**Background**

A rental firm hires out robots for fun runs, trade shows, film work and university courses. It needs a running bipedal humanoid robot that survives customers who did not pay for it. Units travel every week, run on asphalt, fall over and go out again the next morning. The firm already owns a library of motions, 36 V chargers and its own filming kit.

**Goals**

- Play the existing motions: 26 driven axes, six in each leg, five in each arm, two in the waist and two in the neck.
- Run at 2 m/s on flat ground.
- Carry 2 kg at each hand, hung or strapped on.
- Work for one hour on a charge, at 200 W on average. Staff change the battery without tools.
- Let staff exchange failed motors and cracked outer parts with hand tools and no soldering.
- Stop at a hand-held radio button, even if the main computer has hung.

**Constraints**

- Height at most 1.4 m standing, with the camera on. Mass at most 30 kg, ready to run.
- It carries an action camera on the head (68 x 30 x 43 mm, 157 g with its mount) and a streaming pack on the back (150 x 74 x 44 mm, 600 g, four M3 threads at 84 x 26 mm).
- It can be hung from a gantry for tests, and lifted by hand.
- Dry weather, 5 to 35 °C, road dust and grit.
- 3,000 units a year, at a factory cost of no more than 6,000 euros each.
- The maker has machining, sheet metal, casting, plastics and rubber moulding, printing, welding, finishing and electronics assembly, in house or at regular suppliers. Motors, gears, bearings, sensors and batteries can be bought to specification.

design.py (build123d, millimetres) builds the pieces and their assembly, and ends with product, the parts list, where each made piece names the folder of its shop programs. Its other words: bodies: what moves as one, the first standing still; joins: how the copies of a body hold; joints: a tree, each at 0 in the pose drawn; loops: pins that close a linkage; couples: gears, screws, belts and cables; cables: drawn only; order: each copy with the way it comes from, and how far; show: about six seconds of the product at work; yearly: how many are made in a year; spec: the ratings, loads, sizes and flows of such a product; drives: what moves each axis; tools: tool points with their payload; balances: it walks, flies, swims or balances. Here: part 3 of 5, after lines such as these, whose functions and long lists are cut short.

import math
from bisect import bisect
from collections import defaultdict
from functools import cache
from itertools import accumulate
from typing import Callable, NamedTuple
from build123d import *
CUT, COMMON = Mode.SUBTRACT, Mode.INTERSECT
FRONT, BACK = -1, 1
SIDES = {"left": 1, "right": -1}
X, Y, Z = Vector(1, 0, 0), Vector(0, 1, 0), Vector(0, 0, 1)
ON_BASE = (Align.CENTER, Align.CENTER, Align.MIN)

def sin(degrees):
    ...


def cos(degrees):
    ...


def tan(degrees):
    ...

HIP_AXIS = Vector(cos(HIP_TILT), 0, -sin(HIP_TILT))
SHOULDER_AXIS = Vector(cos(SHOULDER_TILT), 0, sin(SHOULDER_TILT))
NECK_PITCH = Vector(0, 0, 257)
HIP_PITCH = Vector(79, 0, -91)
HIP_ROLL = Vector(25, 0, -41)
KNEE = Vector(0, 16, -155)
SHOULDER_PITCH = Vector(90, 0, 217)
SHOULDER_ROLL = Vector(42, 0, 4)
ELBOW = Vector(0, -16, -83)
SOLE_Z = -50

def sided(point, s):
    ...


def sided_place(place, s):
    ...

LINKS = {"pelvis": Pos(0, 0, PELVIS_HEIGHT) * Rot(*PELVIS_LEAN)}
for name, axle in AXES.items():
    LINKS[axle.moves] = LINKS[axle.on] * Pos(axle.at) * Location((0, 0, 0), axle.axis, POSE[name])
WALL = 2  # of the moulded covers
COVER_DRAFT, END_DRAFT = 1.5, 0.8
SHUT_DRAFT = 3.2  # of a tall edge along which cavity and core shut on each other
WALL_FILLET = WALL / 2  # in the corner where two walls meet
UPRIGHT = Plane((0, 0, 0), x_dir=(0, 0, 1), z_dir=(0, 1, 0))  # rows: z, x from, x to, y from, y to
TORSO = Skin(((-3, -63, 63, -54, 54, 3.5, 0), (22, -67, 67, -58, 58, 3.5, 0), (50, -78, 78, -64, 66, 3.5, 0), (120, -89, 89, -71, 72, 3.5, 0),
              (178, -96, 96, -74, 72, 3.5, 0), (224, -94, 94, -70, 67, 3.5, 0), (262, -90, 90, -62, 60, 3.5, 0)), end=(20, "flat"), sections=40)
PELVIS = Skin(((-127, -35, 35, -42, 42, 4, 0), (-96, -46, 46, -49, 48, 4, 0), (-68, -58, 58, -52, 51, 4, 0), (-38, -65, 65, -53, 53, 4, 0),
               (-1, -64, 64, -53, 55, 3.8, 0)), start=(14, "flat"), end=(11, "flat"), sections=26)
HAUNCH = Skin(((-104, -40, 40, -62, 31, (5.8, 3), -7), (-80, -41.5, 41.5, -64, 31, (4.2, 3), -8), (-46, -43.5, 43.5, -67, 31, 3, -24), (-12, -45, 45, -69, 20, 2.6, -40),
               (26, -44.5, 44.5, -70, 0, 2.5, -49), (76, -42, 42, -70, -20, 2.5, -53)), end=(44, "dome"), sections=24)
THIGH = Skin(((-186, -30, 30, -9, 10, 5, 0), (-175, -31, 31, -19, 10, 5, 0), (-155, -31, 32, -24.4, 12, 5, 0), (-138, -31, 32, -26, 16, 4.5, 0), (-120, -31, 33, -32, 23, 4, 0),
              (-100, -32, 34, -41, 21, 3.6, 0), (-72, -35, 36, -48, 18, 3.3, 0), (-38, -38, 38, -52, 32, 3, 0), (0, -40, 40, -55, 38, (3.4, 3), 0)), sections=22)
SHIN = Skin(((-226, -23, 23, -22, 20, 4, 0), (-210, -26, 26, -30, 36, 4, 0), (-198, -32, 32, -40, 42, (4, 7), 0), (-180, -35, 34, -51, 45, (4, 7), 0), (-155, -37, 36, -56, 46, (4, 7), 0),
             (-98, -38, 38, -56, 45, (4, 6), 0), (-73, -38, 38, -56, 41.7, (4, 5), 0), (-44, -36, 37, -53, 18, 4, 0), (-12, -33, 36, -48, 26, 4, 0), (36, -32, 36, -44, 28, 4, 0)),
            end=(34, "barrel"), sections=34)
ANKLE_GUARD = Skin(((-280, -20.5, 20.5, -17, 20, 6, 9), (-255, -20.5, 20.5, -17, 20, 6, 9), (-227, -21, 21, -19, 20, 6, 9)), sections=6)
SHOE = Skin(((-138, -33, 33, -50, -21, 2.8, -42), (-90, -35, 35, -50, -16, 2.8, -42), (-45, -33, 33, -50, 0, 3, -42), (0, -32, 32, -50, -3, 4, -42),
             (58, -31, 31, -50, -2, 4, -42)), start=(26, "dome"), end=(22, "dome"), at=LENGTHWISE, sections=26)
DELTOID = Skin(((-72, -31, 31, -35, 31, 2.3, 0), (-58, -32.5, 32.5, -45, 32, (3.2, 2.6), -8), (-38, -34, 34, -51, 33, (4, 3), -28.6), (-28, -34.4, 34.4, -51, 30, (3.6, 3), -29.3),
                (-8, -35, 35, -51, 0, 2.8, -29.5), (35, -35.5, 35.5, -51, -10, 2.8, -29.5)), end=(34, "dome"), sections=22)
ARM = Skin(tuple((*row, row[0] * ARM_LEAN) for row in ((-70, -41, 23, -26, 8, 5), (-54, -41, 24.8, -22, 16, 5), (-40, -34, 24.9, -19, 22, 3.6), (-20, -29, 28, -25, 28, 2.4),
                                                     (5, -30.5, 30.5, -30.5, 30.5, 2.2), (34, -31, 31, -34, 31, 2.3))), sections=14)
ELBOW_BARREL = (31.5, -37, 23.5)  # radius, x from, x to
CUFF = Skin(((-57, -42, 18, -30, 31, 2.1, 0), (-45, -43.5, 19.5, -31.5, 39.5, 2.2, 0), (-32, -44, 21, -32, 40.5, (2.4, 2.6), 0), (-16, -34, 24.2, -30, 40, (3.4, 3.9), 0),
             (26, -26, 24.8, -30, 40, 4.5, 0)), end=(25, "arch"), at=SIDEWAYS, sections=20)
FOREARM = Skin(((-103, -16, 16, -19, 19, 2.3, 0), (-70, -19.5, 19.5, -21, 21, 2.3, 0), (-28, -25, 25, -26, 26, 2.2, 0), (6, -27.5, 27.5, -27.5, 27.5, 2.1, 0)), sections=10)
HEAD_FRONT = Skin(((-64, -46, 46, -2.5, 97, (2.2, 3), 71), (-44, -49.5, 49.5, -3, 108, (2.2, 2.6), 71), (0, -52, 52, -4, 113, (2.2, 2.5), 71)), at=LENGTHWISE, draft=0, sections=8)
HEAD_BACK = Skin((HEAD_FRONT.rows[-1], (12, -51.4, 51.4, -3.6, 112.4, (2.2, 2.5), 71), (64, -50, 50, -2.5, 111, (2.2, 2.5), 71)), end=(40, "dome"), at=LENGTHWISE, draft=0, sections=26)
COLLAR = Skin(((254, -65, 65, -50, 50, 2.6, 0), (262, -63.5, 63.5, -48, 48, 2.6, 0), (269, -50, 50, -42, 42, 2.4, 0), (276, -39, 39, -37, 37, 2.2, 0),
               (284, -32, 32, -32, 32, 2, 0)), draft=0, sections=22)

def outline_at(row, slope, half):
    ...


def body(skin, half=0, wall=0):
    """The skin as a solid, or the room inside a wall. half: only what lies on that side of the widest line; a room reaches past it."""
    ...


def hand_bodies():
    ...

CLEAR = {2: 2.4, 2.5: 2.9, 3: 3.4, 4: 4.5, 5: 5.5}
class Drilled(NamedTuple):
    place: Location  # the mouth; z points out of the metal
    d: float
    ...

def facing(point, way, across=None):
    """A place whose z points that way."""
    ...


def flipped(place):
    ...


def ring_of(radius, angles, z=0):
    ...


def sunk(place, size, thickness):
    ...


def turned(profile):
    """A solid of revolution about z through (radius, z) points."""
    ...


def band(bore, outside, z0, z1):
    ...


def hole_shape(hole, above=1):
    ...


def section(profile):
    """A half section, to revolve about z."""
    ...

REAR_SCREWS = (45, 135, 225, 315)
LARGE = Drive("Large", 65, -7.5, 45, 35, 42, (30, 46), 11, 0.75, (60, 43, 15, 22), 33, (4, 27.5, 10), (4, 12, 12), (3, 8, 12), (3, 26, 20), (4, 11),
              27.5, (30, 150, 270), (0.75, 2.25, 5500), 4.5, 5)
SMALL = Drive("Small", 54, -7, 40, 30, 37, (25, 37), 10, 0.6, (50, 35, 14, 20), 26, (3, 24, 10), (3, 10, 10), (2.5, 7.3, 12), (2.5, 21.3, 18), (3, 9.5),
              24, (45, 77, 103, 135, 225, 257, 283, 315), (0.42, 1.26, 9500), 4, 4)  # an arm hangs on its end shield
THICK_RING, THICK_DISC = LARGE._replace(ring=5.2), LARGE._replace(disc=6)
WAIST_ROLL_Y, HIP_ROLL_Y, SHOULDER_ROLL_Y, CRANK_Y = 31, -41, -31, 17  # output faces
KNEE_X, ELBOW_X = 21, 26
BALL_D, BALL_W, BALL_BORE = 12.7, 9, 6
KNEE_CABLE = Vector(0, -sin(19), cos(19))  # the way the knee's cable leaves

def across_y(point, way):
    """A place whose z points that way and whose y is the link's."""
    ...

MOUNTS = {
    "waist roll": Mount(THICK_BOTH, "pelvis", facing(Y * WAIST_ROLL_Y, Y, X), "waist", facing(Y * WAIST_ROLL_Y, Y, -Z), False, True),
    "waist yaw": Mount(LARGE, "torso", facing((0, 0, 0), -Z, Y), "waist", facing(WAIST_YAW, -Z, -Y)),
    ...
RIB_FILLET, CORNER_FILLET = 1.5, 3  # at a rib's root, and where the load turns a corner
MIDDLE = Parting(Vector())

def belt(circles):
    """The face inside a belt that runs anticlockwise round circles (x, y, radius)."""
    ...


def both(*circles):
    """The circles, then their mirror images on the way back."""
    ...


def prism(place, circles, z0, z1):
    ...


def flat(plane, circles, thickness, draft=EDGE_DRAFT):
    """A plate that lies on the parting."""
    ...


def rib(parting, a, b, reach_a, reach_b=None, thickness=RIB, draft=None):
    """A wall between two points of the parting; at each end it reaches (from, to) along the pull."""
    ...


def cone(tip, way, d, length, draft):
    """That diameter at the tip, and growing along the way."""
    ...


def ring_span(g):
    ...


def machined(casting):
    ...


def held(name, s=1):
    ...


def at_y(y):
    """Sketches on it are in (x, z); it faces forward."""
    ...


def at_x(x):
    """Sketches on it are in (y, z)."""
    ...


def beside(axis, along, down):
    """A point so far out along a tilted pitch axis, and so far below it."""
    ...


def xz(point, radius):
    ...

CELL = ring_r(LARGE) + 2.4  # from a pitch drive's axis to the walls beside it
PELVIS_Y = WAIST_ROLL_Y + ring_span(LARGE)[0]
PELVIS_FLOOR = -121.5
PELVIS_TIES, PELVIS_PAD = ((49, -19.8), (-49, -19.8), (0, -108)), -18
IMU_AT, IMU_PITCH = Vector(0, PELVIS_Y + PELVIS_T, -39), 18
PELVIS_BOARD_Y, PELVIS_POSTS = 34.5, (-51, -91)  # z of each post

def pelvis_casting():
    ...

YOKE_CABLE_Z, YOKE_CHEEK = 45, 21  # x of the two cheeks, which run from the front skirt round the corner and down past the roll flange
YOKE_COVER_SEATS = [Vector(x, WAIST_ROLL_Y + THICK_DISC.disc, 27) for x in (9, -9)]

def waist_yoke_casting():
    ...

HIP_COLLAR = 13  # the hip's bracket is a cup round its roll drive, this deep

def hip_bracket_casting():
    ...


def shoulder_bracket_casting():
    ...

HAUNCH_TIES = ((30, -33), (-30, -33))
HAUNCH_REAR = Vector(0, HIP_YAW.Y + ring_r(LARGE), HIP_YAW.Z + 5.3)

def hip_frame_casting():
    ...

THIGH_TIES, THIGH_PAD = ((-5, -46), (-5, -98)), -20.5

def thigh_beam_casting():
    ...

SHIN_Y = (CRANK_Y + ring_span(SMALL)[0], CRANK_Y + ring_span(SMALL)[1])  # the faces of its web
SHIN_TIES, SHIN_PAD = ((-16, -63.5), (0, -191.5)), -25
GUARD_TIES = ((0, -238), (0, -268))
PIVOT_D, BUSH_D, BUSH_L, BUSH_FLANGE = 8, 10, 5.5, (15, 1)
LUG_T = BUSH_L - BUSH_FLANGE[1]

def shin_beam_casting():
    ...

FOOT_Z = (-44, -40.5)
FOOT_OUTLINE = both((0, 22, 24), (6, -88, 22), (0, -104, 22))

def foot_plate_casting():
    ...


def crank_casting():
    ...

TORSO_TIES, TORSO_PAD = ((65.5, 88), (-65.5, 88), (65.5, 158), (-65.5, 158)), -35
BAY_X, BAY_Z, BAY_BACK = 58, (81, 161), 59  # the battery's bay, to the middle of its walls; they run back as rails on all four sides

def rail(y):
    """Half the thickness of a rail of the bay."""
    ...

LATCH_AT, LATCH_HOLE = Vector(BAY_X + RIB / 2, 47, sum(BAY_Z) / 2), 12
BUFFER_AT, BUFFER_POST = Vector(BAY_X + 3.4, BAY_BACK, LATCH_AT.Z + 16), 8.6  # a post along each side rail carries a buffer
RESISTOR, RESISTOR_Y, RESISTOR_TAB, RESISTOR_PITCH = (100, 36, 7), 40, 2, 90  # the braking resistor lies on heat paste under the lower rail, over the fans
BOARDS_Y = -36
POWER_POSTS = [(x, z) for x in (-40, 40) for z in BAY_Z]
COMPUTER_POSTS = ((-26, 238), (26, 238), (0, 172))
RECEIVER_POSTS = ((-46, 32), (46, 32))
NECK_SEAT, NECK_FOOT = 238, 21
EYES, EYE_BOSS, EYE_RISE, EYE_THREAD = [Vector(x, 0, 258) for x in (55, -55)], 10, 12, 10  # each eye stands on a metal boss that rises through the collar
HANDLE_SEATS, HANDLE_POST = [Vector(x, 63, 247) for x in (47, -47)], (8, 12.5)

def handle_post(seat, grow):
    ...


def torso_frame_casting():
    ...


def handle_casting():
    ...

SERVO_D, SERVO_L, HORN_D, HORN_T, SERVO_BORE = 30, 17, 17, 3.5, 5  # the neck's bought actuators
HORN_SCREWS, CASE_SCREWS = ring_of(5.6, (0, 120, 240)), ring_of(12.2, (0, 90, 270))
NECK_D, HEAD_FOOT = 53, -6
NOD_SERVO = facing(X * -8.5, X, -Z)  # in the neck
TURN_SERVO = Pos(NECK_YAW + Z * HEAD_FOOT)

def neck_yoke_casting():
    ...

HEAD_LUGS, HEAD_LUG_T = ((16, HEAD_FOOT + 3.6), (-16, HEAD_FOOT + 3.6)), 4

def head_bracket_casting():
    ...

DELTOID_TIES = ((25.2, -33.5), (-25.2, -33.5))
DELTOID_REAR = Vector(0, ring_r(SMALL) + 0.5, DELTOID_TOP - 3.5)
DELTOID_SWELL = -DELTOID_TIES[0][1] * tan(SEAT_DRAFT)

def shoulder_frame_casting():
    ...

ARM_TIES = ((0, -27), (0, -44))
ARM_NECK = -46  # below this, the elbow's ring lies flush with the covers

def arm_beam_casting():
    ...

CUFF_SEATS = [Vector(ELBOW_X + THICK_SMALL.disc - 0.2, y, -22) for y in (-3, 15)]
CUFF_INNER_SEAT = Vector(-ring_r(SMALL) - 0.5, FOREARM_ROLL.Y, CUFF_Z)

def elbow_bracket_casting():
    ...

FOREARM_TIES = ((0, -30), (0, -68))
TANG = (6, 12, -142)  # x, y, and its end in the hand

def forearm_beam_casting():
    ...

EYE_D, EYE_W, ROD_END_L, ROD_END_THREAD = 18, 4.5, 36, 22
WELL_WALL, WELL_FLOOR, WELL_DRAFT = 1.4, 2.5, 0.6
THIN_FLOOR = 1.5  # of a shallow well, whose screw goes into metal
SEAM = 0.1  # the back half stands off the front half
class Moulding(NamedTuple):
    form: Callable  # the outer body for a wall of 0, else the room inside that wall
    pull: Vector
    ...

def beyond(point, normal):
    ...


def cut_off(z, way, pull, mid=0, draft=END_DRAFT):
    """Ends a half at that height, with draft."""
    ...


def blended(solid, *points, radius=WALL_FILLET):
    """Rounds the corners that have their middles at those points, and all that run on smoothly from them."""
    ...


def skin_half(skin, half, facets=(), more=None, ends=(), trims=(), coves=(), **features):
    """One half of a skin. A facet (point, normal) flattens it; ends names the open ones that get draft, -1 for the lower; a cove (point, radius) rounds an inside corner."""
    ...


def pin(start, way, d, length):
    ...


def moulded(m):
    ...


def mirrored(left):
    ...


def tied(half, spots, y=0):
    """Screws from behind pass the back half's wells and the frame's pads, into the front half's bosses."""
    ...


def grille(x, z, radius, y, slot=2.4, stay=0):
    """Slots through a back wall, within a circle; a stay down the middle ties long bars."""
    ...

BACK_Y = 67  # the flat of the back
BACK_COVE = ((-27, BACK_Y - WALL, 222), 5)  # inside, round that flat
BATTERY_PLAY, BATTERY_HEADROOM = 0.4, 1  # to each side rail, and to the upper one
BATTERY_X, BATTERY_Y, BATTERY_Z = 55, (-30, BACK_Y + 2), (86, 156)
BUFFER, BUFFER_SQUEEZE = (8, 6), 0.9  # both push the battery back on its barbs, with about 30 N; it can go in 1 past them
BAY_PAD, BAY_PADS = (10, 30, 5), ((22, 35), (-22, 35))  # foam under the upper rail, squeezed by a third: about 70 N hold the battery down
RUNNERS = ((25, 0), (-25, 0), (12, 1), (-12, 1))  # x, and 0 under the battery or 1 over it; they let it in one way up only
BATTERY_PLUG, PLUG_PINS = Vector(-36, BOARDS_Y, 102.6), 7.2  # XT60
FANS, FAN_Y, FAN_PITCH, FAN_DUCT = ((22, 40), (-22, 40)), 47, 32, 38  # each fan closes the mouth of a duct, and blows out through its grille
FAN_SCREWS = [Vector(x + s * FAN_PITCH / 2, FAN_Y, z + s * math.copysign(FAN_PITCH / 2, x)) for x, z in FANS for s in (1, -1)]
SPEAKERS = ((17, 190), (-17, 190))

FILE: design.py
BACKPACK_FEET = [(x, z) for x in (42, -42) for z in (172, 198)]
BACK_PORT = Vector(0, BACK_Y, 216)
SHOULDER_FACET = -1.8
ARMHOLE_Y, ARMHOLE_R = 24, 8  # its corners
VENTS, VENT_L, VENT_R = range(124, 170, 6), 26, 1.4  # a strip of slots under each arm, which lets the fans' air in
HIGH_VENTS = [(x, z) for x in (-24, 0, 24) for z in (226, 231, 236, 241, 246)]  # in the back; their air sinks past the shoulder drives and the computer


@cache
def torso_cover(half):
    shoulders = [(sided(SHOULDER_PITCH + SHOULDER_AXIS * SHOULDER_FACET, s), sided(SHOULDER_AXIS, s)) for s in (1, -1)]
    neck = Solid.extrude(Face(UPRIGHT * outline_at((252, -66, 66, -50.5, 50.5, 2.75, 2.75, 0), tan(SHUT_DRAFT), 0)), Z * 20)
    corner, gape = CELL - 2.2, VENT_R + VENT_L / 2 * tan(SHUT_DRAFT)
    edge = [(corner, ARMHOLE_Y, ARMHOLE_R), (corner + ARMHOLE_R + ARMHOLE_Y * tan(SHUT_DRAFT), 0, 0), (corner, -ARMHOLE_Y, ARMHOLE_R)]
    armhole = prism(across_y(SHOULDER_PITCH, SHOULDER_AXIS), both((0, 1, CELL + 4), *edge, (0, -1, CELL + 4)), -10.4, 4)
    vents = [prism(at_x(0), [(-VENT_L / 2, z, VENT_R), (0, z - gape, 0), (VENT_L / 2, z, VENT_R), (0, z + gape, 0)], *sorted((s * 75, s * 105))) for z in VENTS for s in (1, -1)]
    notches = [neck, armhole, armhole.mirror(Plane.YZ), pin(Z * -5, Z, 93, 10), *vents]
    ties, hem = tied(half, TORSO_TIES, TORSO_PAD), (Y * (half * TORSO.rows[0][4]), WALL_FILLET)
    if half == FRONT:
        return skin_half(TORSO, half, [*shoulders, (-Z, -Z)], coves=[hem], notches=notches, **ties)
    bay = prism(at_y(50).location, both((BATTERY_X - 5, BATTERY_Z[0] + 5, 5.7), (BATTERY_X - 5, BATTERY_Z[1] - 5, 5.7)), -30, 0)
    keyways = [prism(at_y(50).location, [(x + s * 2.8, BAY_Z[k] + z * (1 - 2 * k), 0.8) for s, z in ((1, 1), (1, 8), (-1, 8), (-1, 1))], -30, 0) for x, k in RUNNERS]
    keyways.append(prism(at_y(50).location, both((BATTERY_X + 1.8, LATCH_AT.Z - 9, 2), (BATTERY_X + 1.8, BUFFER_AT.Z, 2)), -30, 0))  # for the latches
    keyways.append(prism(at_y(50).location, both(xz(BUFFER_AT, BUFFER_POST / 2 + 0.8)), -30, 0))  # and the ears
    windows = [bay + keyways, *(slot for x, z in FANS for slot in grille(x, z, FAN_DUCT / 2 - 2.2, FAN_Y, 3.1, 2)), *(slot for x, z in SPEAKERS for slot in grille(x, z, 10, FAN_Y)),
               *(prism(at_y(FAN_Y).location, [(x + s * 9, z, 1.5) for s in (1, -1)], -30, 0) for x, z in HIGH_VENTS),
               *(prism(at_y(p.Y - 20).location, handle_post(p, 0.8), -30, 0) for p in HANDLE_SEATS), pin(BACK_PORT - Y * 20, Y, 7.5, 30), *(pin((x, 60, z), Y, CLEAR[3], 10) for x, z in BACKPACK_FEET)]
    return skin_half(TORSO, half, [*shoulders, (-Z, -Z), (Y * BACK_Y, Y)], coves=[hem, BACK_COVE], notches=notches, windows=windows, bosses=FAN_SCREWS,
                     ducts=[((x, FAN_Y, z), FAN_DUCT) for x, z in FANS], **ties)

@cache
def pelvis_cover(half):
    walls = (PELVIS_Y - 31, PELVIS_Y + 0.5)
    hip = prism(across_y(HIP_PITCH, HIP_AXIS), [(0, 0, 34.5), (-3.8 - CELL, walls[0] - 6.6, 2), (-5.4 - CELL, 0, 2), (-3.8 - CELL, walls[1] + 5.6, 2), (0, 0.1, 34.5), (38, walls[1], 4), (38, walls[0], 4)], -60, 0)
    floor = prism(at_x(0), [(walls[0], PELVIS_FLOOR + 1, 4), (0, PELVIS_FLOOR + 0.65, 4), (walls[1], PELVIS_FLOOR + 1, 4), (walls[1], -100, 4), (walls[0], -100, 4)], 15, 70)
    top = prism(Pos(), both((33, -30, 12), (36.2, 0.5, 12), (35.7, 26, 12), (26, 41, 10), (5, 38, 14)), -14, 5)
    scoop = flat(at_y(-56), both((0, -3.8, 10), (18, -2.5, 10), (32, 0, 10)), -26)  # the front's upper edge dips round the waist
    return skin_half(PELVIS, half, notches=[top, hip, hip.mirror(Plane.YZ), floor, floor.mirror(Plane.YZ)], trims=[scoop] * (half == FRONT), **tied(half, PELVIS_TIES, PELVIS_PAD))


@cache
def haunch_cover(half):
    if half == FRONT:
        return skin_half(HAUNCH, half, ends=[-1], bosses=[Vector(x, HIP_ROLL_Y - THICK_DISC.disc, z) for x, z in HAUNCH_TIES])
    return skin_half(HAUNCH, half, ends=[-1], wells=[(HAUNCH_REAR, 2.5, THIN_FLOOR)], trims=[cut_off(-57, 1, Y)])


EAR_ROOM, EAR_RELIEF = 19.5, (29.5, 7)  # outside this, the shin passes the thigh; x and z of the relief by which its back cover goes on past the thigh's ribs
KNEE_CABLE_R = 44
SHIN_SEAM, SEAM_DEPTH = -211, 0.5  # where the shin's shell meets its cuff
CALF_HEM = Vector(0, 42, -197.4)  # the back cover's lower edge, at its crown


@cache
def thigh_cover(half):
    def round_knee(radius, x0, x1):
        return prism(at_x(0), [(KNEE.Y, KNEE.Z, radius), (KNEE.Y - 60 * half, KNEE.Z, radius + 2)], x0, x1)

    notches = [round_knee(49, EAR_ROOM, 60), pin((-50, 0, (KNEE + KNEE_CABLE * KNEE_CABLE_R).Z), X, 8, 30)]
    knee = {"notches": [*notches, round_knee(35, -60, 60)]} if half == FRONT else {"notches": notches, "trims": [cut_off(-115.6, -1, Y)]}
    return skin_half(THIGH, half, ends=[1], **knee, **tied(half, THIGH_TIES, THIGH_PAD))


@cache
def shin_cover(half):
    knee = prism(at_x(0), [(0, 0, 41)], -60, EAR_ROOM + 1)
    rest = flat(at_y(-60), [(EAR_ROOM - 0.5, -3, 3), (EAR_ROOM - 0.5, 60, 3), (-60, 60, 3), (-60, -3, 3)], -65) if half == FRONT else cut_off(CALF_HEM.Z, -1, Y, CALF_HEM.Y, SHUT_DRAFT)
    seam = prism(at_x(0), [(y, SHIN_SEAM + s * (0.5 - y * tan(0.6)), 0) for y, s in ((2, 1), (-40, 1), (-40, -1), (2, -1))], -40, 40) - body(SHIN, 0, SEAM_DEPTH)
    x, z = EAR_RELIEF
    relief = flat(at_y(32), [(*p, 3.7) for p in ((x - 2, z + 2), (x - 2, 60), (0, 60), (0, z + 2))], 34, SHUT_DRAFT)
    if half == BACK:
        knee = prism(at_x(0), [(0, 0, 48)], -60, x) - beyond((EAR_ROOM + 1, SHIN.rows[-1][4], 0), X + Y * tan(SHUT_DRAFT))
    return skin_half(SHIN, half, notches=[knee], trims=[rest] + [relief] * (half == BACK), grooves=[seam] * (half == FRONT), **tied(half, SHIN_TIES, SHIN_PAD))


@cache
def ankle_guard():
    return skin_half(ANKLE_GUARD, FRONT, ends=[-1, 1], bosses=[Vector(x, SHIN_Y[0], z) for x, z in GUARD_TIES])


@cache
def deltoid_cover(half):
    if half == FRONT:
        return skin_half(DELTOID, half, ends=[-1], bosses=[Vector(x, SHOULDER_ROLL_Y - THICK_DISC.disc - DELTOID_SWELL, z) for x, z in DELTOID_TIES])
    return skin_half(DELTOID, half, ends=[-1], wells=[(DELTOID_REAR, 2.5, THIN_FLOOR)], trims=[cut_off(-37.6, 1, Y)])


@cache
def arm_cover(half):
    radius, x0, x1 = ELBOW_BARREL

    def barrel(wall):
        if wall:
            tube = prism(at_x(0), [(ELBOW.Y, ELBOW.Z, radius - 2.2), (ELBOW.Y + 8, ELBOW.Z + radius - 3.1, 1)], x0 - 8, x1 + 8)
        else:
            tube = pin(ELBOW + X * (x0 - 1), X, 2 * radius, x1 - x0 + 2)
            tube -= [beyond(ELBOW + X * x, X * way + Y * (half * tan(END_DRAFT))) for x, way in ((x0, -1), (x1, 1))]
        return tube - Pos(Y * (half * (0.3 - wall))) * prism(at_x(0), [(0, 0, 0), (ELBOW.Y, ELBOW.Z, 0), (ELBOW.Y, 2 * ELBOW.Z, 0), (-200 * half, ELBOW.Z, 0)], -60, 60)

    ring = cut_off(ARM_NECK + 1, -1, Y * -half) & beyond(X * (ELBOW_X + ring_span(SMALL)[0] - 0.3) + Y * ELBOW.Y, X + Y * (half * tan(END_DRAFT)))
    return skin_half(ARM, half, more=barrel, ends=[1], trims=[ring], **tied(half, ARM_TIES))


CUFF_TOP = -33


@cache
def cuff_cover(half):
    """It parts across x; the outer half runs up over the elbow."""
    crook = beyond((0, -12, CUFF_TOP + 0.5), (-tan(1), -sin(25), cos(25)))
    if half == FRONT:
        return skin_half(CUFF, half, ends=[-1], wells=[(CUFF_INNER_SEAT, 2.5, THIN_FLOOR)], trims=[cut_off(CUFF_TOP + 0.8, 1, -X), crook])
    elbow = prism(at_y(0).location, [(-10, CUFF_TOP, 0), (ELBOW_X - 3, CUFF_TOP + 2.6, 2), (ELBOW_X - 1, 50, 0), (-10, 50, 0)], -70, 70)
    return skin_half(CUFF, half, ends=[-1], wells=[(p, 2.5, THIN_FLOOR) for p in CUFF_SEATS], notches=[elbow, crook - beyond(X * (ELBOW_X - 1.6), X)])


@cache
def forearm_cover(half):
    return skin_half(FOREARM, half, ends=[-1, 1], **tied(half, FOREARM_TIES))


@cache
def shoe_upper():
    return skin_half(SHOE, BACK, windows=[prism(Pos(), both((6, 22, 22.5), (0, -26, 23)), -30, 20)])


def make_sole():
    with BuildPart() as sole:
        add(Pos(0, 0, SEAM) * body(SHOE, FRONT))
        add(flat(Plane(Z * FOOT_Z[1]), [(x, y, r + 0.45) for x, y, r in FOOT_OUTLINE], FOOT_Z[0] - FOOT_Z[1]), mode=CUT)
        with BuildSketch(Plane.YZ):  # tread
            with Locations(*((y, SOLE_Z) for y in range(-110, 40, 14))):
                Circle(1.4)
        extrude(amount=22, both=True, mode=CUT)
    return sole.part


CAP_PAD, CAP_DRAFT = 1, 0.7


def cup(place, outline, length, corner, wall):
    """Closed at z = 0 of the place, and open toward +z."""
    with BuildPart() as solid:
        extrude(Pos(0, 0, wall) * belt((x, y, r - wall) for x, y, r in outline), amount=length - wall / 2, taper=-CAP_DRAFT)
        fillet(solid.edges().group_by(Axis.Z)[0], corner - wall)
    return place * solid.part


def cap(name, outline, rim, corner, **cuts):
    """Closes the tail of a drive. The outline's circles (point, radius) are in the link, and the rim is a z of the drive."""
    g, at = held(name)
    outer, pull = g.end - CAP_PAD - WALL, -Plane(at).z_dir
    circles = [(*tuple((at.inverse() * Pos(p)).position)[:2], r) for p, r in outline]
    return Moulding(lambda wall: cup(at * Pos(0, 0, outer), circles, rim - outer, corner, wall), pull, (at * Pos(0, 0, rim)).position,
                    wells=[((at * p).position, 3, THIN_FLOOR) for p in ring_of(g.rear_r, REAR_SCREWS, g.end)], **cuts)


def roll_cap(name, pitch, centre, axis, above, below, collar=0):
    """Runs in to the pitch bracket's disc, and is open there."""
    root, rim = MOUNTS[pitch].drive.disc + 0.8, ring_span(LARGE)[0] - collar - 0.3
    outline = [(centre, 35.8), (beside(axis, -4, 8 - above), 8), (beside(axis, -4, below - 8), 8)]
    bevel = beyond(axis * (root + CORNER_FILLET - 0.6) + Y * (MOUNTS[name].at.position.Y - rim), -axis - Y * 0.7)  # over the bracket's fillet
    return cap(name, outline, rim, 6, trims=[beyond(axis * root, -axis + Y * tan(0.6))], notches=[bevel & prism(across_y((0, 0, 0), axis), [(0, 0, 60)], root - 1, 20)] * bool(collar))


@cache
def hip_cap():
    return roll_cap("hip roll", "hip pitch", HIP_ROLL, HIP_AXIS, 24, 34, HIP_COLLAR)


@cache
def shoulder_cap():
    return roll_cap("shoulder roll", "shoulder pitch", SHOULDER_ROLL, SHOULDER_AXIS, 34, 24)


@cache
def knee_cap():
    return cap("knee", [(KNEE, 37), (KNEE + KNEE_CABLE * (KNEE_CABLE_R - 3), 9)], -32.5 - KNEE_X, 7.5)


@cache
def waist_sleeve():
    below = prism(at_x(0), [(LARGE.end + WAIST_ROLL_Y + 0.1, -6, 0), (50, -4, 0), (50, -60, 0), (LARGE.end + WAIST_ROLL_Y + 0.1, -60, 0)], -70, 70)
    return cap("waist roll", [(Z * 0.1, 37), (Vector(24, 0, 2), 19.5), (Z * -0.1, 36), (Vector(-24, 0, 2), 19.5)], ring_span(LARGE)[0] - 0.3, 6, notches=[below])


@cache
def yoke_cover():
    """Over the loop of cable behind the waist."""
    rim, depth = WAIST_ROLL_Y + THICK_DISC.disc + 1.1, 12.5
    outline = both((0, 0, 8), (YOKE_COVER_SEATS[0].X, YOKE_COVER_SEATS[0].Z, 8), (0, YOKE_CABLE_Z, 8))
    return Moulding(lambda wall: cup(at_y(rim + depth).location, outline, depth, 3, wall), Y, Y * rim, wells=[(p, 2.5, THIN_FLOOR) for p in YOKE_COVER_SEATS],
                    bound=lambda: beyond(Y * (rim + depth - 1), -Y))


@cache
def collar():
    """Its slot lets the neck nod."""
    return Moulding(lambda wall: body(COLLAR, 0, wall), Z, Z * COLLAR.rows[0][0], studs=[(p, EYE_RISE, EYE_BOSS) for p in EYES],
                    windows=[prism(Pos(), both((6, 21, 22), (6, -21, 22)), 255, 300)], trims=[beyond(Z * (COLLAR.rows[-1][0] - 0.2), Z)])


SKIRT_R, SKIRT_Z = 38, 9


def neck_form(wall):
    r, top, ball, foot = NECK_D / 2 - wall, TURN_SERVO.position.Z - HORN_T + WALL - wall, SKIRT_R - wall, SKIRT_Z - wall / 2
    hem, throat = (math.sqrt(ball ** 2 - foot ** 2), foot), (r + 0.2, math.sqrt(ball ** 2 - (r + 0.2) ** 2))
    with BuildPart() as solid:
        with BuildSketch(Plane.XZ) as profile:
            with BuildLine():
                Polyline(throat, (r, top), (0, top), (0, foot), hem)
                RadiusArc(throat, hem, ball)
            make_face()
            fillet(profile.vertices().sort_by_distance(throat)[0], WALL_FILLET + wall)
            if wall == WALL:
                fillet(profile.vertices().sort_by_distance((r, top))[0], WALL_FILLET)
        revolve(axis=Axis.Z)
    return solid.part


@cache
def neck_sleeve():
    windows = [pin((0, 0, 30), Z, HORN_D + 0.6, 20), *(hole_shape(sunk(TURN_SERVO * p * Pos(0, 0, WALL - HORN_T), 2.5, WALL)) for p in CASE_SCREWS)]
    return Moulding(neck_form, Z, Z * SKIRT_Z, windows=windows)


# The head is a hoop that one sees through, under a crown
FACE = (138, 78, 198)  # y, z and radius of the face's curve
FACE_WINDOW = both((0, 33, 28), (31, 56, 5))
VISOR_OUTLINE, VISOR_T = both((0, 34, 41), (34, 76, 13.5)), 2
GLOW_W, GLOW_T, GLOW_BAR_Z, GLOW_TOP = 2.2, 1.8, 67, 80
# Stubs on the light guide's back pass the visor and the shell, and end before the LEDs; two pegs run on to locate their board
LEDS, GLOW_PEGS, LIGHT_PADS, STUB_D = (-40, -24, -8, 8, 24, 40), (-32, 32), (-16, 16), 2
STUB_HOLE, PEG_HOLE, PEG_SLOT = 2.8, 2.3, 0.8  # the first peg locates, the second lies in a slot that is so much longer, and the stubs pass clear
BOARD_PEG_HOLE = STUB_D + 0.1
LIGHT_BOARD, LIGHT_Y, LED_T, PCB_T = (85, 6.6), -56, 0.8, 1.6
LIGHT_AT = at_y(LIGHT_Y).location * Pos(0, GLOW_BAR_Z + 0.5, -PCB_T)
WINDOW_DRAFT = 0.7
HEAD_COVES = {FRONT: ((0, -57, 100), (0, -41, -1), (0, -57, 64)), BACK: ((0, 59, 64), (0, 29, 3), (0, 28, 0), (36, 46, 46), (-36, 46, 46))}  # inside, round the face and the opening
HEAD_TIES, HEAD_TIE_Y = ((37, 78), (-37, 78)), -31
CROWN_PAD = facing((0, -33, 107.3), (0, -sin(11), cos(11)), X)
NAPE = facing((0, 28, -4), (0, cos(26), -sin(26)), X)
LENSES, LENS_D, CAMERA_Y, CAMERA_SCREWS = ((22, 78), (-22, 78)), 8, -51.7, ((9, 78), (-9, 78))
POD_AT, POD_R, POD_H = Pos(0, 0, 61) * Rot(-WINDOW_DRAFT, 0, 0) * Pos(0, -30, 0) * Rot(180, 0, 0), 18, 13
POD_LAND = (3, 2)  # width and height of the gate's land, at the back of the pod and off its bonded rim


def face_curve(out):
    return pin((-100, *FACE[:2]), X, 2 * (FACE[2] + out), 200)


def face_holes():
    """For the lenses, and behind the light guide's bar for its stubs and pegs."""
    fixed, sliding = GLOW_PEGS
    outlines = [*([(x, GLOW_BAR_Z, STUB_HOLE / 2)] for x in LEDS), [(fixed, GLOW_BAR_Z, PEG_HOLE / 2)], [(sliding + s * PEG_SLOT / 2, GLOW_BAR_Z, PEG_HOLE / 2) for s in (1, -1)]]
    return [*(pin((x, -50, z), -Y, LENS_D + 0.6, 20) for x, z in LENSES), *(prism(at_y(-57).location, outline, 0, 10) for outline in outlines)]


def along_y(circles, grow, half, draft):
    """A long bar from the middle of the head outward."""
    with BuildPart() as bar:
        extrude(facing(Y * (-3 * half), Y * half, X * -half) * belt((x, z, r + grow) for x, z, r in circles), amount=75, taper=-draft)
    return bar.part


@cache
def head_shell(half):
    def form(wall):
        stub = pin(Z * (HEAD_FOOT - wall), Z, NECK_D - 2 * wall, 30) - beyond(Y * (-half * bool(wall)), Y * -half)
        solid = body(HEAD_FRONT if half == FRONT else HEAD_BACK, 0, wall) + stub - along_y(FACE_WINDOW, wall, half, WINDOW_DRAFT)
        solid = (solid & face_curve(-wall)) - CROWN_PAD * beyond(Z * -wall, Z) if half == FRONT else solid - NAPE * beyond(Z * -wall, Z)
        if wall == WALL:
            return blended(solid, *HEAD_COVES[half])
        return solid if wall else blended(solid, (0, half * NECK_D / 2, -3))

    ties = [Vector(x, HEAD_TIE_Y, z) for x, z in HEAD_TIES]
    if half == BACK:
        return Moulding(form, Y, Vector(), wells=[(p, 3, WELL_FLOOR) for p in ties], bound=lambda: form(WALL / 2) + beyond(Y * 2, -Y))
    bosses = [*ties, *(Vector(x, -HEAD_LUG_T / 2, z) for x, z in HEAD_LUGS), *(Vector(x, CAMERA_Y, z) for x, z in CAMERA_SCREWS), *(Vector(x, LIGHT_Y, GLOW_BAR_Z + 1) for x in LIGHT_PADS)]
    return Moulding(form, -Y, Vector(), bosses=bosses, windows=face_holes(),
                    notches=[prism(Pos(), [(0, -20, 2), (0, 10, 2.6)], 58, 66)])


def make_visor():
    with BuildPart() as visor:
        add(along_y(VISOR_OUTLINE, 1, FRONT, -1))
        add(face_curve(VISOR_T), mode=COMMON)
        add(face_curve(0), mode=CUT)
        add(along_y(FACE_WINDOW, 0, FRONT, WINDOW_DRAFT), mode=CUT)
        add(face_holes(), mode=CUT)
    return visor.part


def make_light_guide():
    """A bow round the chin, and a bar over the opening. The resin scatters the light along both."""
    with BuildPart() as guide:
        with BuildSketch(at_y(-30)):
            add(belt((x, z, r - 0.5) for x, z, r in VISOR_OUTLINE))
            with BuildSketch(mode=Mode.PRIVATE) as inside:
                add(belt((x, z, r - 0.5 - GLOW_W) for x, z, r in VISOR_OUTLINE))
                with Locations((0, GLOW_BAR_Z)):
                    Rectangle(200, GLOW_W + 1, mode=CUT)
                fillet([v for v in inside.vertices() if 0 < GLOW_BAR_Z - v.Y < GLOW_W], 3)
            add(inside.sketch, mode=CUT)
            Rectangle(200, 2 * GLOW_TOP, mode=COMMON)
        extrude(amount=40)
        add(face_curve(VISOR_T + GLOW_T), mode=COMMON)
        add(face_curve(VISOR_T), mode=CUT)
        for places, tip in ((LEDS, LIGHT_Y - LED_T - 0.3), (GLOW_PEGS, LIGHT_Y + 2)):
            add([cone((x, tip, GLOW_BAR_Z), -Y, STUB_D - 0.1, tip + FACE[2] - FACE[0] + VISOR_T, 1) for x in places])
    return guide.part


def pod_form(wall):
    with BuildPart() as solid:
        with BuildSketch(Plane.XZ):
            with BuildLine():
                Polyline((0, POD_H - wall), (0, -wall / 2), (POD_R - 0.9 * wall, -wall / 2))
                TangentArc((0, POD_H - wall), (POD_R - 0.9 * wall, -wall / 2), tangent=(1, 0))
            make_face()
        revolve(axis=Axis.Z)
        if not wall:
            with BuildSketch(at_y(-POD_R - 0.1)):
                Trapezoid(*POD_LAND, 90 - SHUT_DRAFT, align=(Align.CENTER, Align.MIN))
            extrude(amount=-1.5)
    return solid.part


@cache
def microphone_pod():
    return Moulding(pod_form, Z, Vector(), windows=[pin(p.position, Z, 1.5, 20) for p in ring_of(7, REAR_SCREWS)])


def hand_socket():
    return rib(MIDDLE, (0, 0, -78), (0, 0, TANG[2]), (-TANG[1] / 2, TANG[1] / 2), thickness=TANG[0])


@cache
def make_hand(s):
    if s < 0:
        return mirrored(make_hand(1))
    with BuildPart() as hand:
        for solid in hand_bodies():
            add(solid)
        add(hand_socket(), mode=CUT)
    return hand.part


# ---------------------------------------------------------------- The frames and covers as pieces; s is 1 for the left one and -1 for the right

def make_pelvis_frame():
    return machined(pelvis_casting())


def make_waist_yoke():
    return machined(waist_yoke_casting())


@cache
def make_hip_bracket(s):
    return machined(hip_bracket_casting()) if s > 0 else mirrored(make_hip_bracket(1))


def make_hip_frame():
    return machined(hip_frame_casting())


@cache
def make_thigh_beam(s):
    return machined(thigh_beam_casting()) if s > 0 else mirrored(make_thigh_beam(1))


@cache
def make_shin_beam(s):
    return machined(shin_beam_casting()) if s > 0 else mirrored(make_shin_beam(1))


def make_foot_plate():
    return machined(foot_plate_casting())


def make_ankle_crank():
    return machined(crank_casting())


def make_torso_frame():
    return machined(torso_frame_casting())


def make_carrying_handle():
    return machined(handle_casting())


def make_neck_yoke():
    return machined(neck_yoke_casting())


def make_head_bracket():
    return machined(head_bracket_casting())


@cache
def make_shoulder_bracket(s):
    return machined(shoulder_bracket_casting()) if s > 0 else mirrored(make_shoulder_bracket(1))


def make_shoulder_frame():
    return machined(shoulder_frame_casting())


@cache
def make_arm_beam(s):
    return machined(arm_beam_casting()) if s > 0 else mirrored(make_arm_beam(1))


@cache
def make_elbow_bracket(s):
    return machined(elbow_bracket_casting()) if s > 0 else mirrored(make_elbow_bracket(1))


def make_forearm_beam():
    return machined(forearm_beam_casting())


def make_torso_front():
    return moulded(torso_cover(FRONT))


def make_torso_back():
    return moulded(torso_cover(BACK))


def make_pelvis_front():
    return moulded(pelvis_cover(FRONT))


def make_pelvis_back():
    return moulded(pelvis_cover(BACK))


def make_haunch_front():
    return moulded(haunch_cover(FRONT))


def make_haunch_back():
    return moulded(haunch_cover(BACK))


@cache
def make_thigh_front(s):
    return moulded(thigh_cover(FRONT)) if s > 0 else mirrored(make_thigh_front(1))


@cache
def make_thigh_back(s):
    return moulded(thigh_cover(BACK)) if s > 0 else mirrored(make_thigh_back(1))


@cache
def make_shin_front(s):
    return moulded(shin_cover(FRONT)) if s > 0 else mirrored(make_shin_front(1))


@cache
def make_shin_back(s):
    return moulded(shin_cover(BACK)) if s > 0 else mirrored(make_shin_back(1))


def make_deltoid_front():
    return moulded(deltoid_cover(FRONT))


def make_deltoid_back():
    return moulded(deltoid_cover(BACK))


@cache
def make_arm_front(s):
    return moulded(arm_cover(FRONT)) if s > 0 else mirrored(make_arm_front(1))


@cache
def make_arm_back(s):
    return moulded(arm_cover(BACK)) if s > 0 else mirrored(make_arm_back(1))


def make_forearm_front():
    return moulded(forearm_cover(FRONT))


def make_forearm_back():
    return moulded(forearm_cover(BACK))


@cache
def make_cuff(s):
    return moulded(cuff_cover(FRONT)) if s > 0 else mirrored(make_cuff(1))


@cache
def make_elbow_cover(s):
    return moulded(cuff_cover(BACK)) if s > 0 else mirrored(make_elbow_cover(1))


def make_head_front():
    return moulded(head_shell(FRONT))


def make_head_back():
    return moulded(head_shell(BACK))


def make_ankle_guard():
    return moulded(ankle_guard())


@cache
def make_hip_cap(s):
    return moulded(hip_cap()) if s > 0 else mirrored(make_hip_cap(1))


@cache
def make_shoulder_cap(s):
    return moulded(shoulder_cap()) if s > 0 else mirrored(make_shoulder_cap(1))


def make_knee_cap():
    return moulded(knee_cap())


def make_waist_sleeve():
    return moulded(waist_sleeve())


def make_yoke_cover():
    return moulded(yoke_cover())


def make_collar():
    return moulded(collar())


def make_neck_sleeve():
    return moulded(neck_sleeve())


def make_microphone_pod():
    return moulded(microphone_pod())


def make_shoe_upper():
    return moulded(shoe_upper())


# ---------------------------------------------------------------- Boards and bought units

POWER_BOARD = (100, 90)
POWER_AT = at_y(BOARDS_Y).location * Pos(0, sum(BAY_Z) / 2)
BRAKE_SOCKET = (-24, 80.5)  # x, z
PELVIS_BOARD = (48, 48)
PELVIS_BOARD_AT = facing((0, PELVIS_BOARD_Y, sum(PELVIS_POSTS) / 2), Y, -X)  # its fuses face the back, its sockets the room between the hip drives
PELVIS_SOCKETS = {"left leg": (11, -55), "right leg": (-11, -55), "trunk": (0, -65.5), "waist roll": (0, -74)}  # x, z
RECEIVER = (60, 34, 14)  # wide, high, thick
COMPUTER = (62, 75, 204.5)  # wide, high, z of its middle
BACKPACK, BACKPACK_Z, BACKPACK_GAP = (150, 44, 74), 199, 7
ACTION_CAMERA, ACTION_CAMERA_AT = (68, 30, 43), Vector(0, -37, 113)
FAN, FAN_T = 40, 10
IMU_T = 2
FOOT_T = 2.5  # of the nod actuator's foot
SHOULDER_SCREW = (6, 11, 13, 5.5)  # shoulder and thread lengths, head diameter and height
PIN_L = 32


def make_power_board():
    with BuildPart() as board:
        with BuildSketch():
            RectangleRounded(*POWER_BOARD, 4)
            with Locations(*((x, z - sum(BAY_Z) / 2) for x, z in POWER_POSTS)):
                Circle(1.6, mode=CUT)
        extrude(amount=PCB_T)
    return board.part


def make_pelvis_board():
    with BuildPart() as board:
        with BuildSketch():
            RectangleRounded(*PELVIS_BOARD, 3)
            with Locations(*((0, z - sum(PELVIS_POSTS) / 2) for z in PELVIS_POSTS)):
                Circle(1.6, mode=CUT)
        extrude(amount=PCB_T)
    return board.part


def make_light_board():
    row = GLOW_BAR_Z - LIGHT_AT.position.Z
    with BuildPart() as board:
        with BuildSketch():
            RectangleRounded(*LIGHT_BOARD, 1)
            with Locations((GLOW_PEGS[0], row)):
                Circle(BOARD_PEG_HOLE / 2, mode=CUT)
            with Locations((GLOW_PEGS[1], row)):
                SlotCenterToCenter(PEG_SLOT, BOARD_PEG_HOLE, mode=CUT)
        extrude(amount=PCB_T)
    return board.part


def make_stop_receiver():
    (left, z), (right, _) = RECEIVER_POSTS
    with BuildPart() as receiver:
        with BuildSketch(at_y(BOARDS_Y)):
            with Locations((0, z)):
                SlotOverall(right - left + 8, 8)
            with Locations(*RECEIVER_POSTS):
                Circle(1.6, mode=CUT)
        extrude(amount=PCB_T)
        with BuildSketch(at_y(BOARDS_Y)):
            with Locations((0, z)):
                RectangleRounded(*RECEIVER[:2], 3)
        extrude(amount=RECEIVER[2])
    return receiver.part


def make_computer():
    wide, high, z = COMPUTER
    with BuildPart() as computer:
        with BuildSketch(at_y(BOARDS_Y)):
            with Locations((0, z)):
                RectangleRounded(wide, high, 3)
            with Locations(*COMPUTER_POSTS):
                Circle(1.6, mode=CUT)
        extrude(amount=PCB_T)
        with BuildSketch(at_y(BOARDS_Y - PCB_T)):  # module and sockets
            with Locations((0, z)):
                Rectangle(40, 46)
                with GridLocations(wide - 8, 18, 2, 3):
                    Rectangle(8, 13)
        extrude(amount=6)
        with BuildSketch(at_y(BOARDS_Y - PCB_T)):  # heat sink
            with Locations((0, z)):
                with GridLocations(4.3, 0, 10, 1):
                    Rectangle(1.3, 46)
        extrude(amount=15)
        add(facing((0, BOARDS_Y - PCB_T - 15, z), -Y, X) * make_fan())
    return computer.part


def make_battery():
    """It slides on the lower rail onto the power board's plug, clear of the other three. Its ears squeeze the buffers, and a latch catches in each side rail."""
    (y0, y1), (z0, z1), barb = BATTERY_Y, BATTERY_Z, 3.6
    catch, ear = LATCH_AT.Y + LATCH_HOLE / 2, BUFFER_AT.Y + BUFFER[1] - BUFFER_SQUEEZE

    def runner(wall, way, play):
        return [(y, wall + way * h, 0) for y, h in ((y0 + 3, 6), (y0 + 11, rail(0) + play), (0, rail(0) + play), (y1, rail(y1) + play), (y1, 6))]

    with BuildPart() as battery:
        add(prism(at_y(y1).location, both((BATTERY_X - 5, z0 + 5, 5), (BATTERY_X - 5, z1 - 5, 5)), 0, y1 - y0))
        chamfer(battery.edges().group_by(Axis.Y)[0], 2.5)
        add([prism(at_x(x), runner(BAY_Z[k], 1 - 2 * k, k * BATTERY_HEADROOM), -3, 3) for x, k in RUNNERS])
        add([prism(Pos(0, 0, BUFFER_AT.Z), [(x, y, 0) for y, x, _ in runner(s * BAY_X, -s, BATTERY_PLAY)], -3, 3) for s in (1, -1)])
        add(prism(at_y(ear).location, both(xz(BUFFER_AT, BUFFER_POST / 2)), -4, 0))
        with BuildSketch(at_y(BOARDS_Y)):  # its socket floats, so that the plug carries no weight
            with Locations((BATTERY_PLUG.X, BATTERY_PLUG.Z)):
                Rectangle(9.4, 17.2)
        extrude(amount=-17, mode=CUT)
        middle = Plane.XY.offset(LATCH_AT.Z)
        for s in (1, -1):
            with BuildSketch(middle):
                with Locations((s * BATTERY_X, y1)):
                    Rectangle(13, 100)
            extrude(amount=11, both=True, mode=CUT)
            arm, ramp = (prism(middle.location, [(s * (BATTERY_X + x), y, 0) for x, y in outline], -10, 10) for outline in (
                [(-0.2, y1 - 51), (-0.2, y1 + 4), (-2, y1 + 4), (-2, y1 - 51)], [(-1, catch - 12), (barb, catch - 3), (barb, catch), (-1, catch)]))
            add([arm, ramp & pin((0, LATCH_AT.Y + 0.95, LATCH_AT.Z), X * s, LATCH_HOLE - 2, 2 * BAY_X)])  # the barb is round, as the hole that it bears in
    return battery.part


def make_battery_buffer():
    with BuildPart() as buffer:
        Cylinder(BUFFER[0] / 2, BUFFER[1], align=ON_BASE)
        fillet(buffer.edges().group_by(Axis.Z)[-1], 0.8)
    return buffer.part


def make_battery_pad():
    with BuildPart() as pad:
        Box(*BAY_PAD, align=ON_BASE)
    return pad.part


def make_braking_resistor():
    long, wide, thick = RESISTOR
    with BuildPart() as resistor:
        with BuildSketch():
            Rectangle(long, wide)
            with GridLocations(RESISTOR_PITCH, 0, 2, 1):
                Circle(CLEAR[3] / 2, mode=CUT)
        extrude(amount=RESISTOR_TAB)
        Box(2 * RESISTOR_PITCH - long - 2, wide, thick, align=ON_BASE)
    return resistor.part


def make_backpack():
    with BuildPart() as pack:
        with Locations((0, BACK_Y + BACKPACK_GAP + BACKPACK[1] / 2, BACKPACK_Z)):
            Box(*BACKPACK)
        fillet(pack.edges(), 8)
        for x, z in BACKPACK_FEET:
            add(pin((x, BACK_Y, z), Y, 9, BACKPACK_GAP + 1))
            add(pin((x, BACK_Y, z), Y, 3, 8), mode=CUT)
    return pack.part

def make_fan():
    with BuildPart() as fan:
        with BuildSketch():
            RectangleRounded(FAN, FAN, 3)
            Circle(FAN / 2 - 1.3, mode=CUT)
            with GridLocations(FAN_PITCH, FAN_PITCH, 2, 2):
                Circle(1.75, mode=CUT)
            Circle(10.5)
        extrude(amount=FAN_T)
        with BuildSketch():  # struts
            with PolarLocations(14.5, 3):
                Rectangle(10, 3)
        extrude(amount=2)
        with Locations(*(Rot(0, 0, a) * Pos(13.5, 0, 6) * Rot(35, 0, 0) for a in range(0, 350, 51))):
            Box(8, 8, 0.8)
    return fan.part


def make_speaker():
    with BuildPart() as speaker:
        revolve(section([(0, 2.5), (12.5, 0.6), (12.5, 0), (15, 0), (15, 3), (9, 6), (9, 11), (0, 11)]), Axis.Z)
    return speaker.part


def make_inertial_unit():
    with BuildPart() as unit:
        with BuildSketch():
            RectangleRounded(IMU_PITCH + 7, 16, 2)
            with GridLocations(IMU_PITCH, 0, 2, 1):
                Circle(CLEAR[2.5] / 2, mode=CUT)
        extrude(amount=IMU_T)
        Box(12, 15, 8, align=ON_BASE)
    return unit.part


SERVO_BACK = -HORN_T - SERVO_L
SERVO_TAPS = [*(p * Pos(0, 0, -HORN_T) for p in CASE_SCREWS), *(flipped(p * Pos(0, 0, SERVO_BACK)) for p in CASE_SCREWS)]
SERVO_TAP_L = 5


def make_servo_case(foot):
    """z = 0 is the horn's face. With a foot, that lies toward +x."""
    height, holes = NECK_PITCH.Z - NECK_SEAT, -NOD_SERVO.position.X
    with BuildPart() as case:
        revolve(section(band(SERVO_BORE + 3.1, SERVO_D, SERVO_BACK, -HORN_T)), Axis.Z)
        if foot:
            with BuildSketch(Plane.YZ.offset(height)):
                with Locations((0, holes - 5)):
                    RectangleRounded(2 * NECK_FOOT + 8, 19, 3)
                with Locations((NECK_FOOT, holes), (-NECK_FOOT, holes)):
                    Circle(CLEAR[3] / 2, mode=CUT)
            extrude(amount=-FOOT_T)
            add(prism(Pos(), [(x, y, 0) for x, y in ((10, -11), (height - 1, -11), (height - 1, 11), (10, 11))], -9, -HORN_T))
        else:
            add([p * turned(band(0, 2.5, -SERVO_TAP_L, 1)) for p in SERVO_TAPS], mode=CUT)
    return case.part


def make_servo_horn():
    with BuildPart() as horn:
        revolve(section(band(SERVO_BORE, HORN_D, 0.1 - HORN_T, 0)), Axis.Z)
        revolve(section(band(SERVO_BORE, SERVO_BORE + 3, SERVO_BACK, 0)), Axis.Z)
        with Locations(*HORN_SCREWS):
            Hole(1.25)
    return horn.part


CAMERA_T = 3.6


def make_stereo_camera():
    with BuildPart() as camera:
        with BuildSketch(at_y(CAMERA_Y)):
            with Locations((0, LENSES[0][1])):
                RectangleRounded(58, 14, 2)
            with Locations(*CAMERA_SCREWS):
                Circle(1.6, mode=CUT)
        extrude(amount=-CAMERA_T)
        add([pin((x, CAMERA_Y, z), -Y, LENS_D, 10) for x, z in LENSES])
    return camera.part


def make_microphone_array():
    with BuildPart() as array:
        Cylinder(11, 1.2, align=ON_BASE)
        with Locations(*ring_of(7, REAR_SCREWS)):
            Box(3.5, 2.7, 2.2, align=ON_BASE)
    return array.part


def make_camera_cradle():
    with BuildPart() as cradle:
        with BuildSketch(Plane(ACTION_CAMERA_AT + Y * 3)):
            RectangleRounded(40, 24, 6)
        extrude(amount=-14)
        add(beyond(CROWN_PAD.position, -Plane(CROWN_PAD).z_dir), mode=CUT)
    return cradle.part


def make_action_camera():
    wide, deep, high = ACTION_CAMERA
    with BuildPart() as camera:
        Box(wide, deep, high, align=ON_BASE)
        fillet(camera.edges().filter_by(Axis.Y), 5)
        with BuildSketch(at_y(-deep / 2)):  # front screen
            with Locations((-17, high / 2)):
                RectangleRounded(26, 28, 2)
        extrude(amount=-0.4, mode=CUT)
        add(at_y(-deep / 2) * Pos(17, high - 17) * turned([(0, 0), (15, 0), (15, 5), (14, 6), (11, 6), (10.5, 5), (0, 5.6)]))
        with BuildSketch(Plane.XY.offset(high)):  # shutter
            with Locations((-18, 0)):
                SlotOverall(16, 9)
        extrude(amount=0.8)
    return camera.part


def make_eye_bolt():
    with BuildPart() as eye:
        revolve(section([(0, -EYE_THREAD), (3, -EYE_THREAD), (3, 0), (6.5, 0), (5, 3), (0, 3)]), Axis.Z)
        with Locations(Pos(0, 0, 11) * Rot(0, 90, 0)):
            Torus(8, 2.4)
    return eye.part


def make_bush():
    """The flange lies under z = 0; the sleeve is drawn free."""
    flange, thick = BUSH_FLANGE
    with BuildPart() as bush:
        revolve(section([(PIVOT_D / 2 + 0.02, -thick), (flange / 2, -thick), (flange / 2, 0), (BUSH_D / 2 + 0.02, 0), (BUSH_D / 2 + 0.02, LUG_T), (PIVOT_D / 2 + 0.02, LUG_T)]), Axis.Z)
    return bush.part


def make_shoulder_screw():
    shoulder, thread, head, high = SHOULDER_SCREW
    with BuildPart() as screw:
        revolve(section([(0, -thread), (3, -thread), (3, 0), (PIVOT_D / 2, 0), (PIVOT_D / 2, shoulder), (head / 2, shoulder), (head / 2, shoulder + high), (0, shoulder + high)]), Axis.Z)
        with BuildSketch(Plane.XY.offset(shoulder + high)):
            RegularPolygon(2, 6, major_radius=False)
        extrude(amount=-3, mode=CUT)
    return screw.part


def make_ankle_pin():
    with BuildPart() as dowel:
        Cylinder(PIVOT_D / 2, PIN_L, align=ON_BASE)
        chamfer(dowel.edges().filter_by(GeomType.CIRCLE), 0.8)
    return dowel.part


def make_set_screw():
    with BuildPart() as screw:
        revolve(section([(0, -3), (1.15, -3), (1.5, -2.64), (1.5, 0), (0, 0)]), Axis.Z)
        with BuildSketch():
            RegularPolygon(0.75, 6, major_radius=False)
        extrude(amount=-1.5, mode=CUT)
    return screw.part


def make_grommet(hole, wall, length):
    """Its collar stands on z = 0, and its sleeve is drawn free."""
    r, bore = hole / 2 + 0.15, hole / 2 - wall
    with BuildPart() as grommet:
        revolve(section([(bore, -length), (r - 0.4, -length), (r, 0.6 - length), (r, 0), (r + wall, 0), (r + wall, 0.7), (bore + wall, 0.7), (bore, -0.8)]), Axis.Z)
    return grommet.part


def make_rod_end():
    """The ball's axis is x, and the shank points to +z. The eye is narrower than the common one, for the ankle's 15 degrees of roll."""
    with BuildPart() as end:
        revolve(section(band(0, BALL_BORE, EYE_D / 2 - 1, ROD_END_L)), Axis.Z)
        add(pin(X * (-EYE_W / 2), X, EYE_D, EYE_W))
        Sphere(BALL_D / 2 + 0.04, rotation=(0, 90, 0), mode=CUT)
    return end.part


def make_rod_ball():
    with BuildPart() as ball:
        Sphere(BALL_D / 2)
        Cylinder(BALL_D, BALL_W, mode=COMMON)
        Hole(BALL_BORE / 2 + 0.01)
    return ball.part


def make_nut(size, flats, height):
    with BuildPart() as nut:
        with BuildSketch():
            RegularPolygon(flats / 2, 6, major_radius=False)
            Circle(size / 2, mode=CUT)
        extrude(amount=height)
    return nut.part


# ---------------------------------------------------------------- Assembly: where each copy stands, what it moves with, and how it goes in

PLACES, BODIES = defaultdict(list), defaultdict(list, pelvis=[])
JOINS, JOINTS, COUPLES, LOOPS, MOTORS, SCREWS = [], [], [], [], {}, {}
SCREW_NAMES = {"ISO10642": "Countersunk screw", "ISO4762": "Cap screw", "ISO7380": "Button screw", "ISO7045": "Pan screw", "TAPPING": "Tapping screw"}


def numbers(vector):
    return [round(v, 5) for v in vector]


def spot(link, point=(0, 0, 0)):
    return numbers((LINKS[link] * Pos(point)).position)


def heading(link, way, place=Pos()):
    return numbers(Plane(LINKS[link] * place * facing((0, 0, 0), way)).z_dir)


def fit(piece, link, place=Pos(), joined=None):
    """One more copy of the piece; joined is (copy, how)."""
    PLACES[piece].append(LINKS[link] * place)
    copy = f"{piece}-{len(PLACES[piece])}"
    BODIES[link].append(copy)
    if joined:
        JOINS.append([copy, *joined])
    return copy


def put(copies, link=None, way=Z, travel=80, place=Pos(), then=None):
    """A step of the order: from that way of the link, and before that, if need be, from the side."""
    step = {"put": [copies] if isinstance(copies, str) else copies}
    if then:
        return step | {"path": [numbers(Vector(heading(link, way, place)) * travel), numbers(Vector(heading(link, then)) * then.length)]}
    return step | {"from": heading(link, way, place), "travel": travel} if link else step


def aside(name, steps, *way, **more):
    return [{"group": name, "steps": steps}, put(f"@{name}", *way, **more)]


def screws(standard, size, length, link, places, reach=2, then=None):
    """Parallel screws, in one step."""
    size_name = f"{'M' * (standard != 'TAPPING')}{size}x{length}"
    piece = f"{SCREW_NAMES[standard]} {size_name}"
    SCREWS[piece] = f"{standard} {size_name}"
    places = [p.place if isinstance(p, Drilled) else p for p in places]
    return put([fit(piece, link, p) for p in places], link, Z, length + reach, places[0], then)


def hinge(name, on, moves, axis, **more):
    JOINTS.append({"name": name, "type": "hinge", "on": on, "moves": moves, "at": spot(moves), "axis": heading(moves, axis), **more})


def limb(side, name):
    return name if name in ("pelvis", "waist", "torso") or not side else f"{side} {name}"


def seated(name, side):
    """A drive, with the link and place of its housing and of its output."""
    m, s = MOUNTS[name], SIDES.get(side, 1)
    return m.drive, limb(side, m.housing), sided_place(m.at, s), limb(side, m.output), sided_place(m.out, 1 if name.endswith(("crank", "forearm roll")) else s)
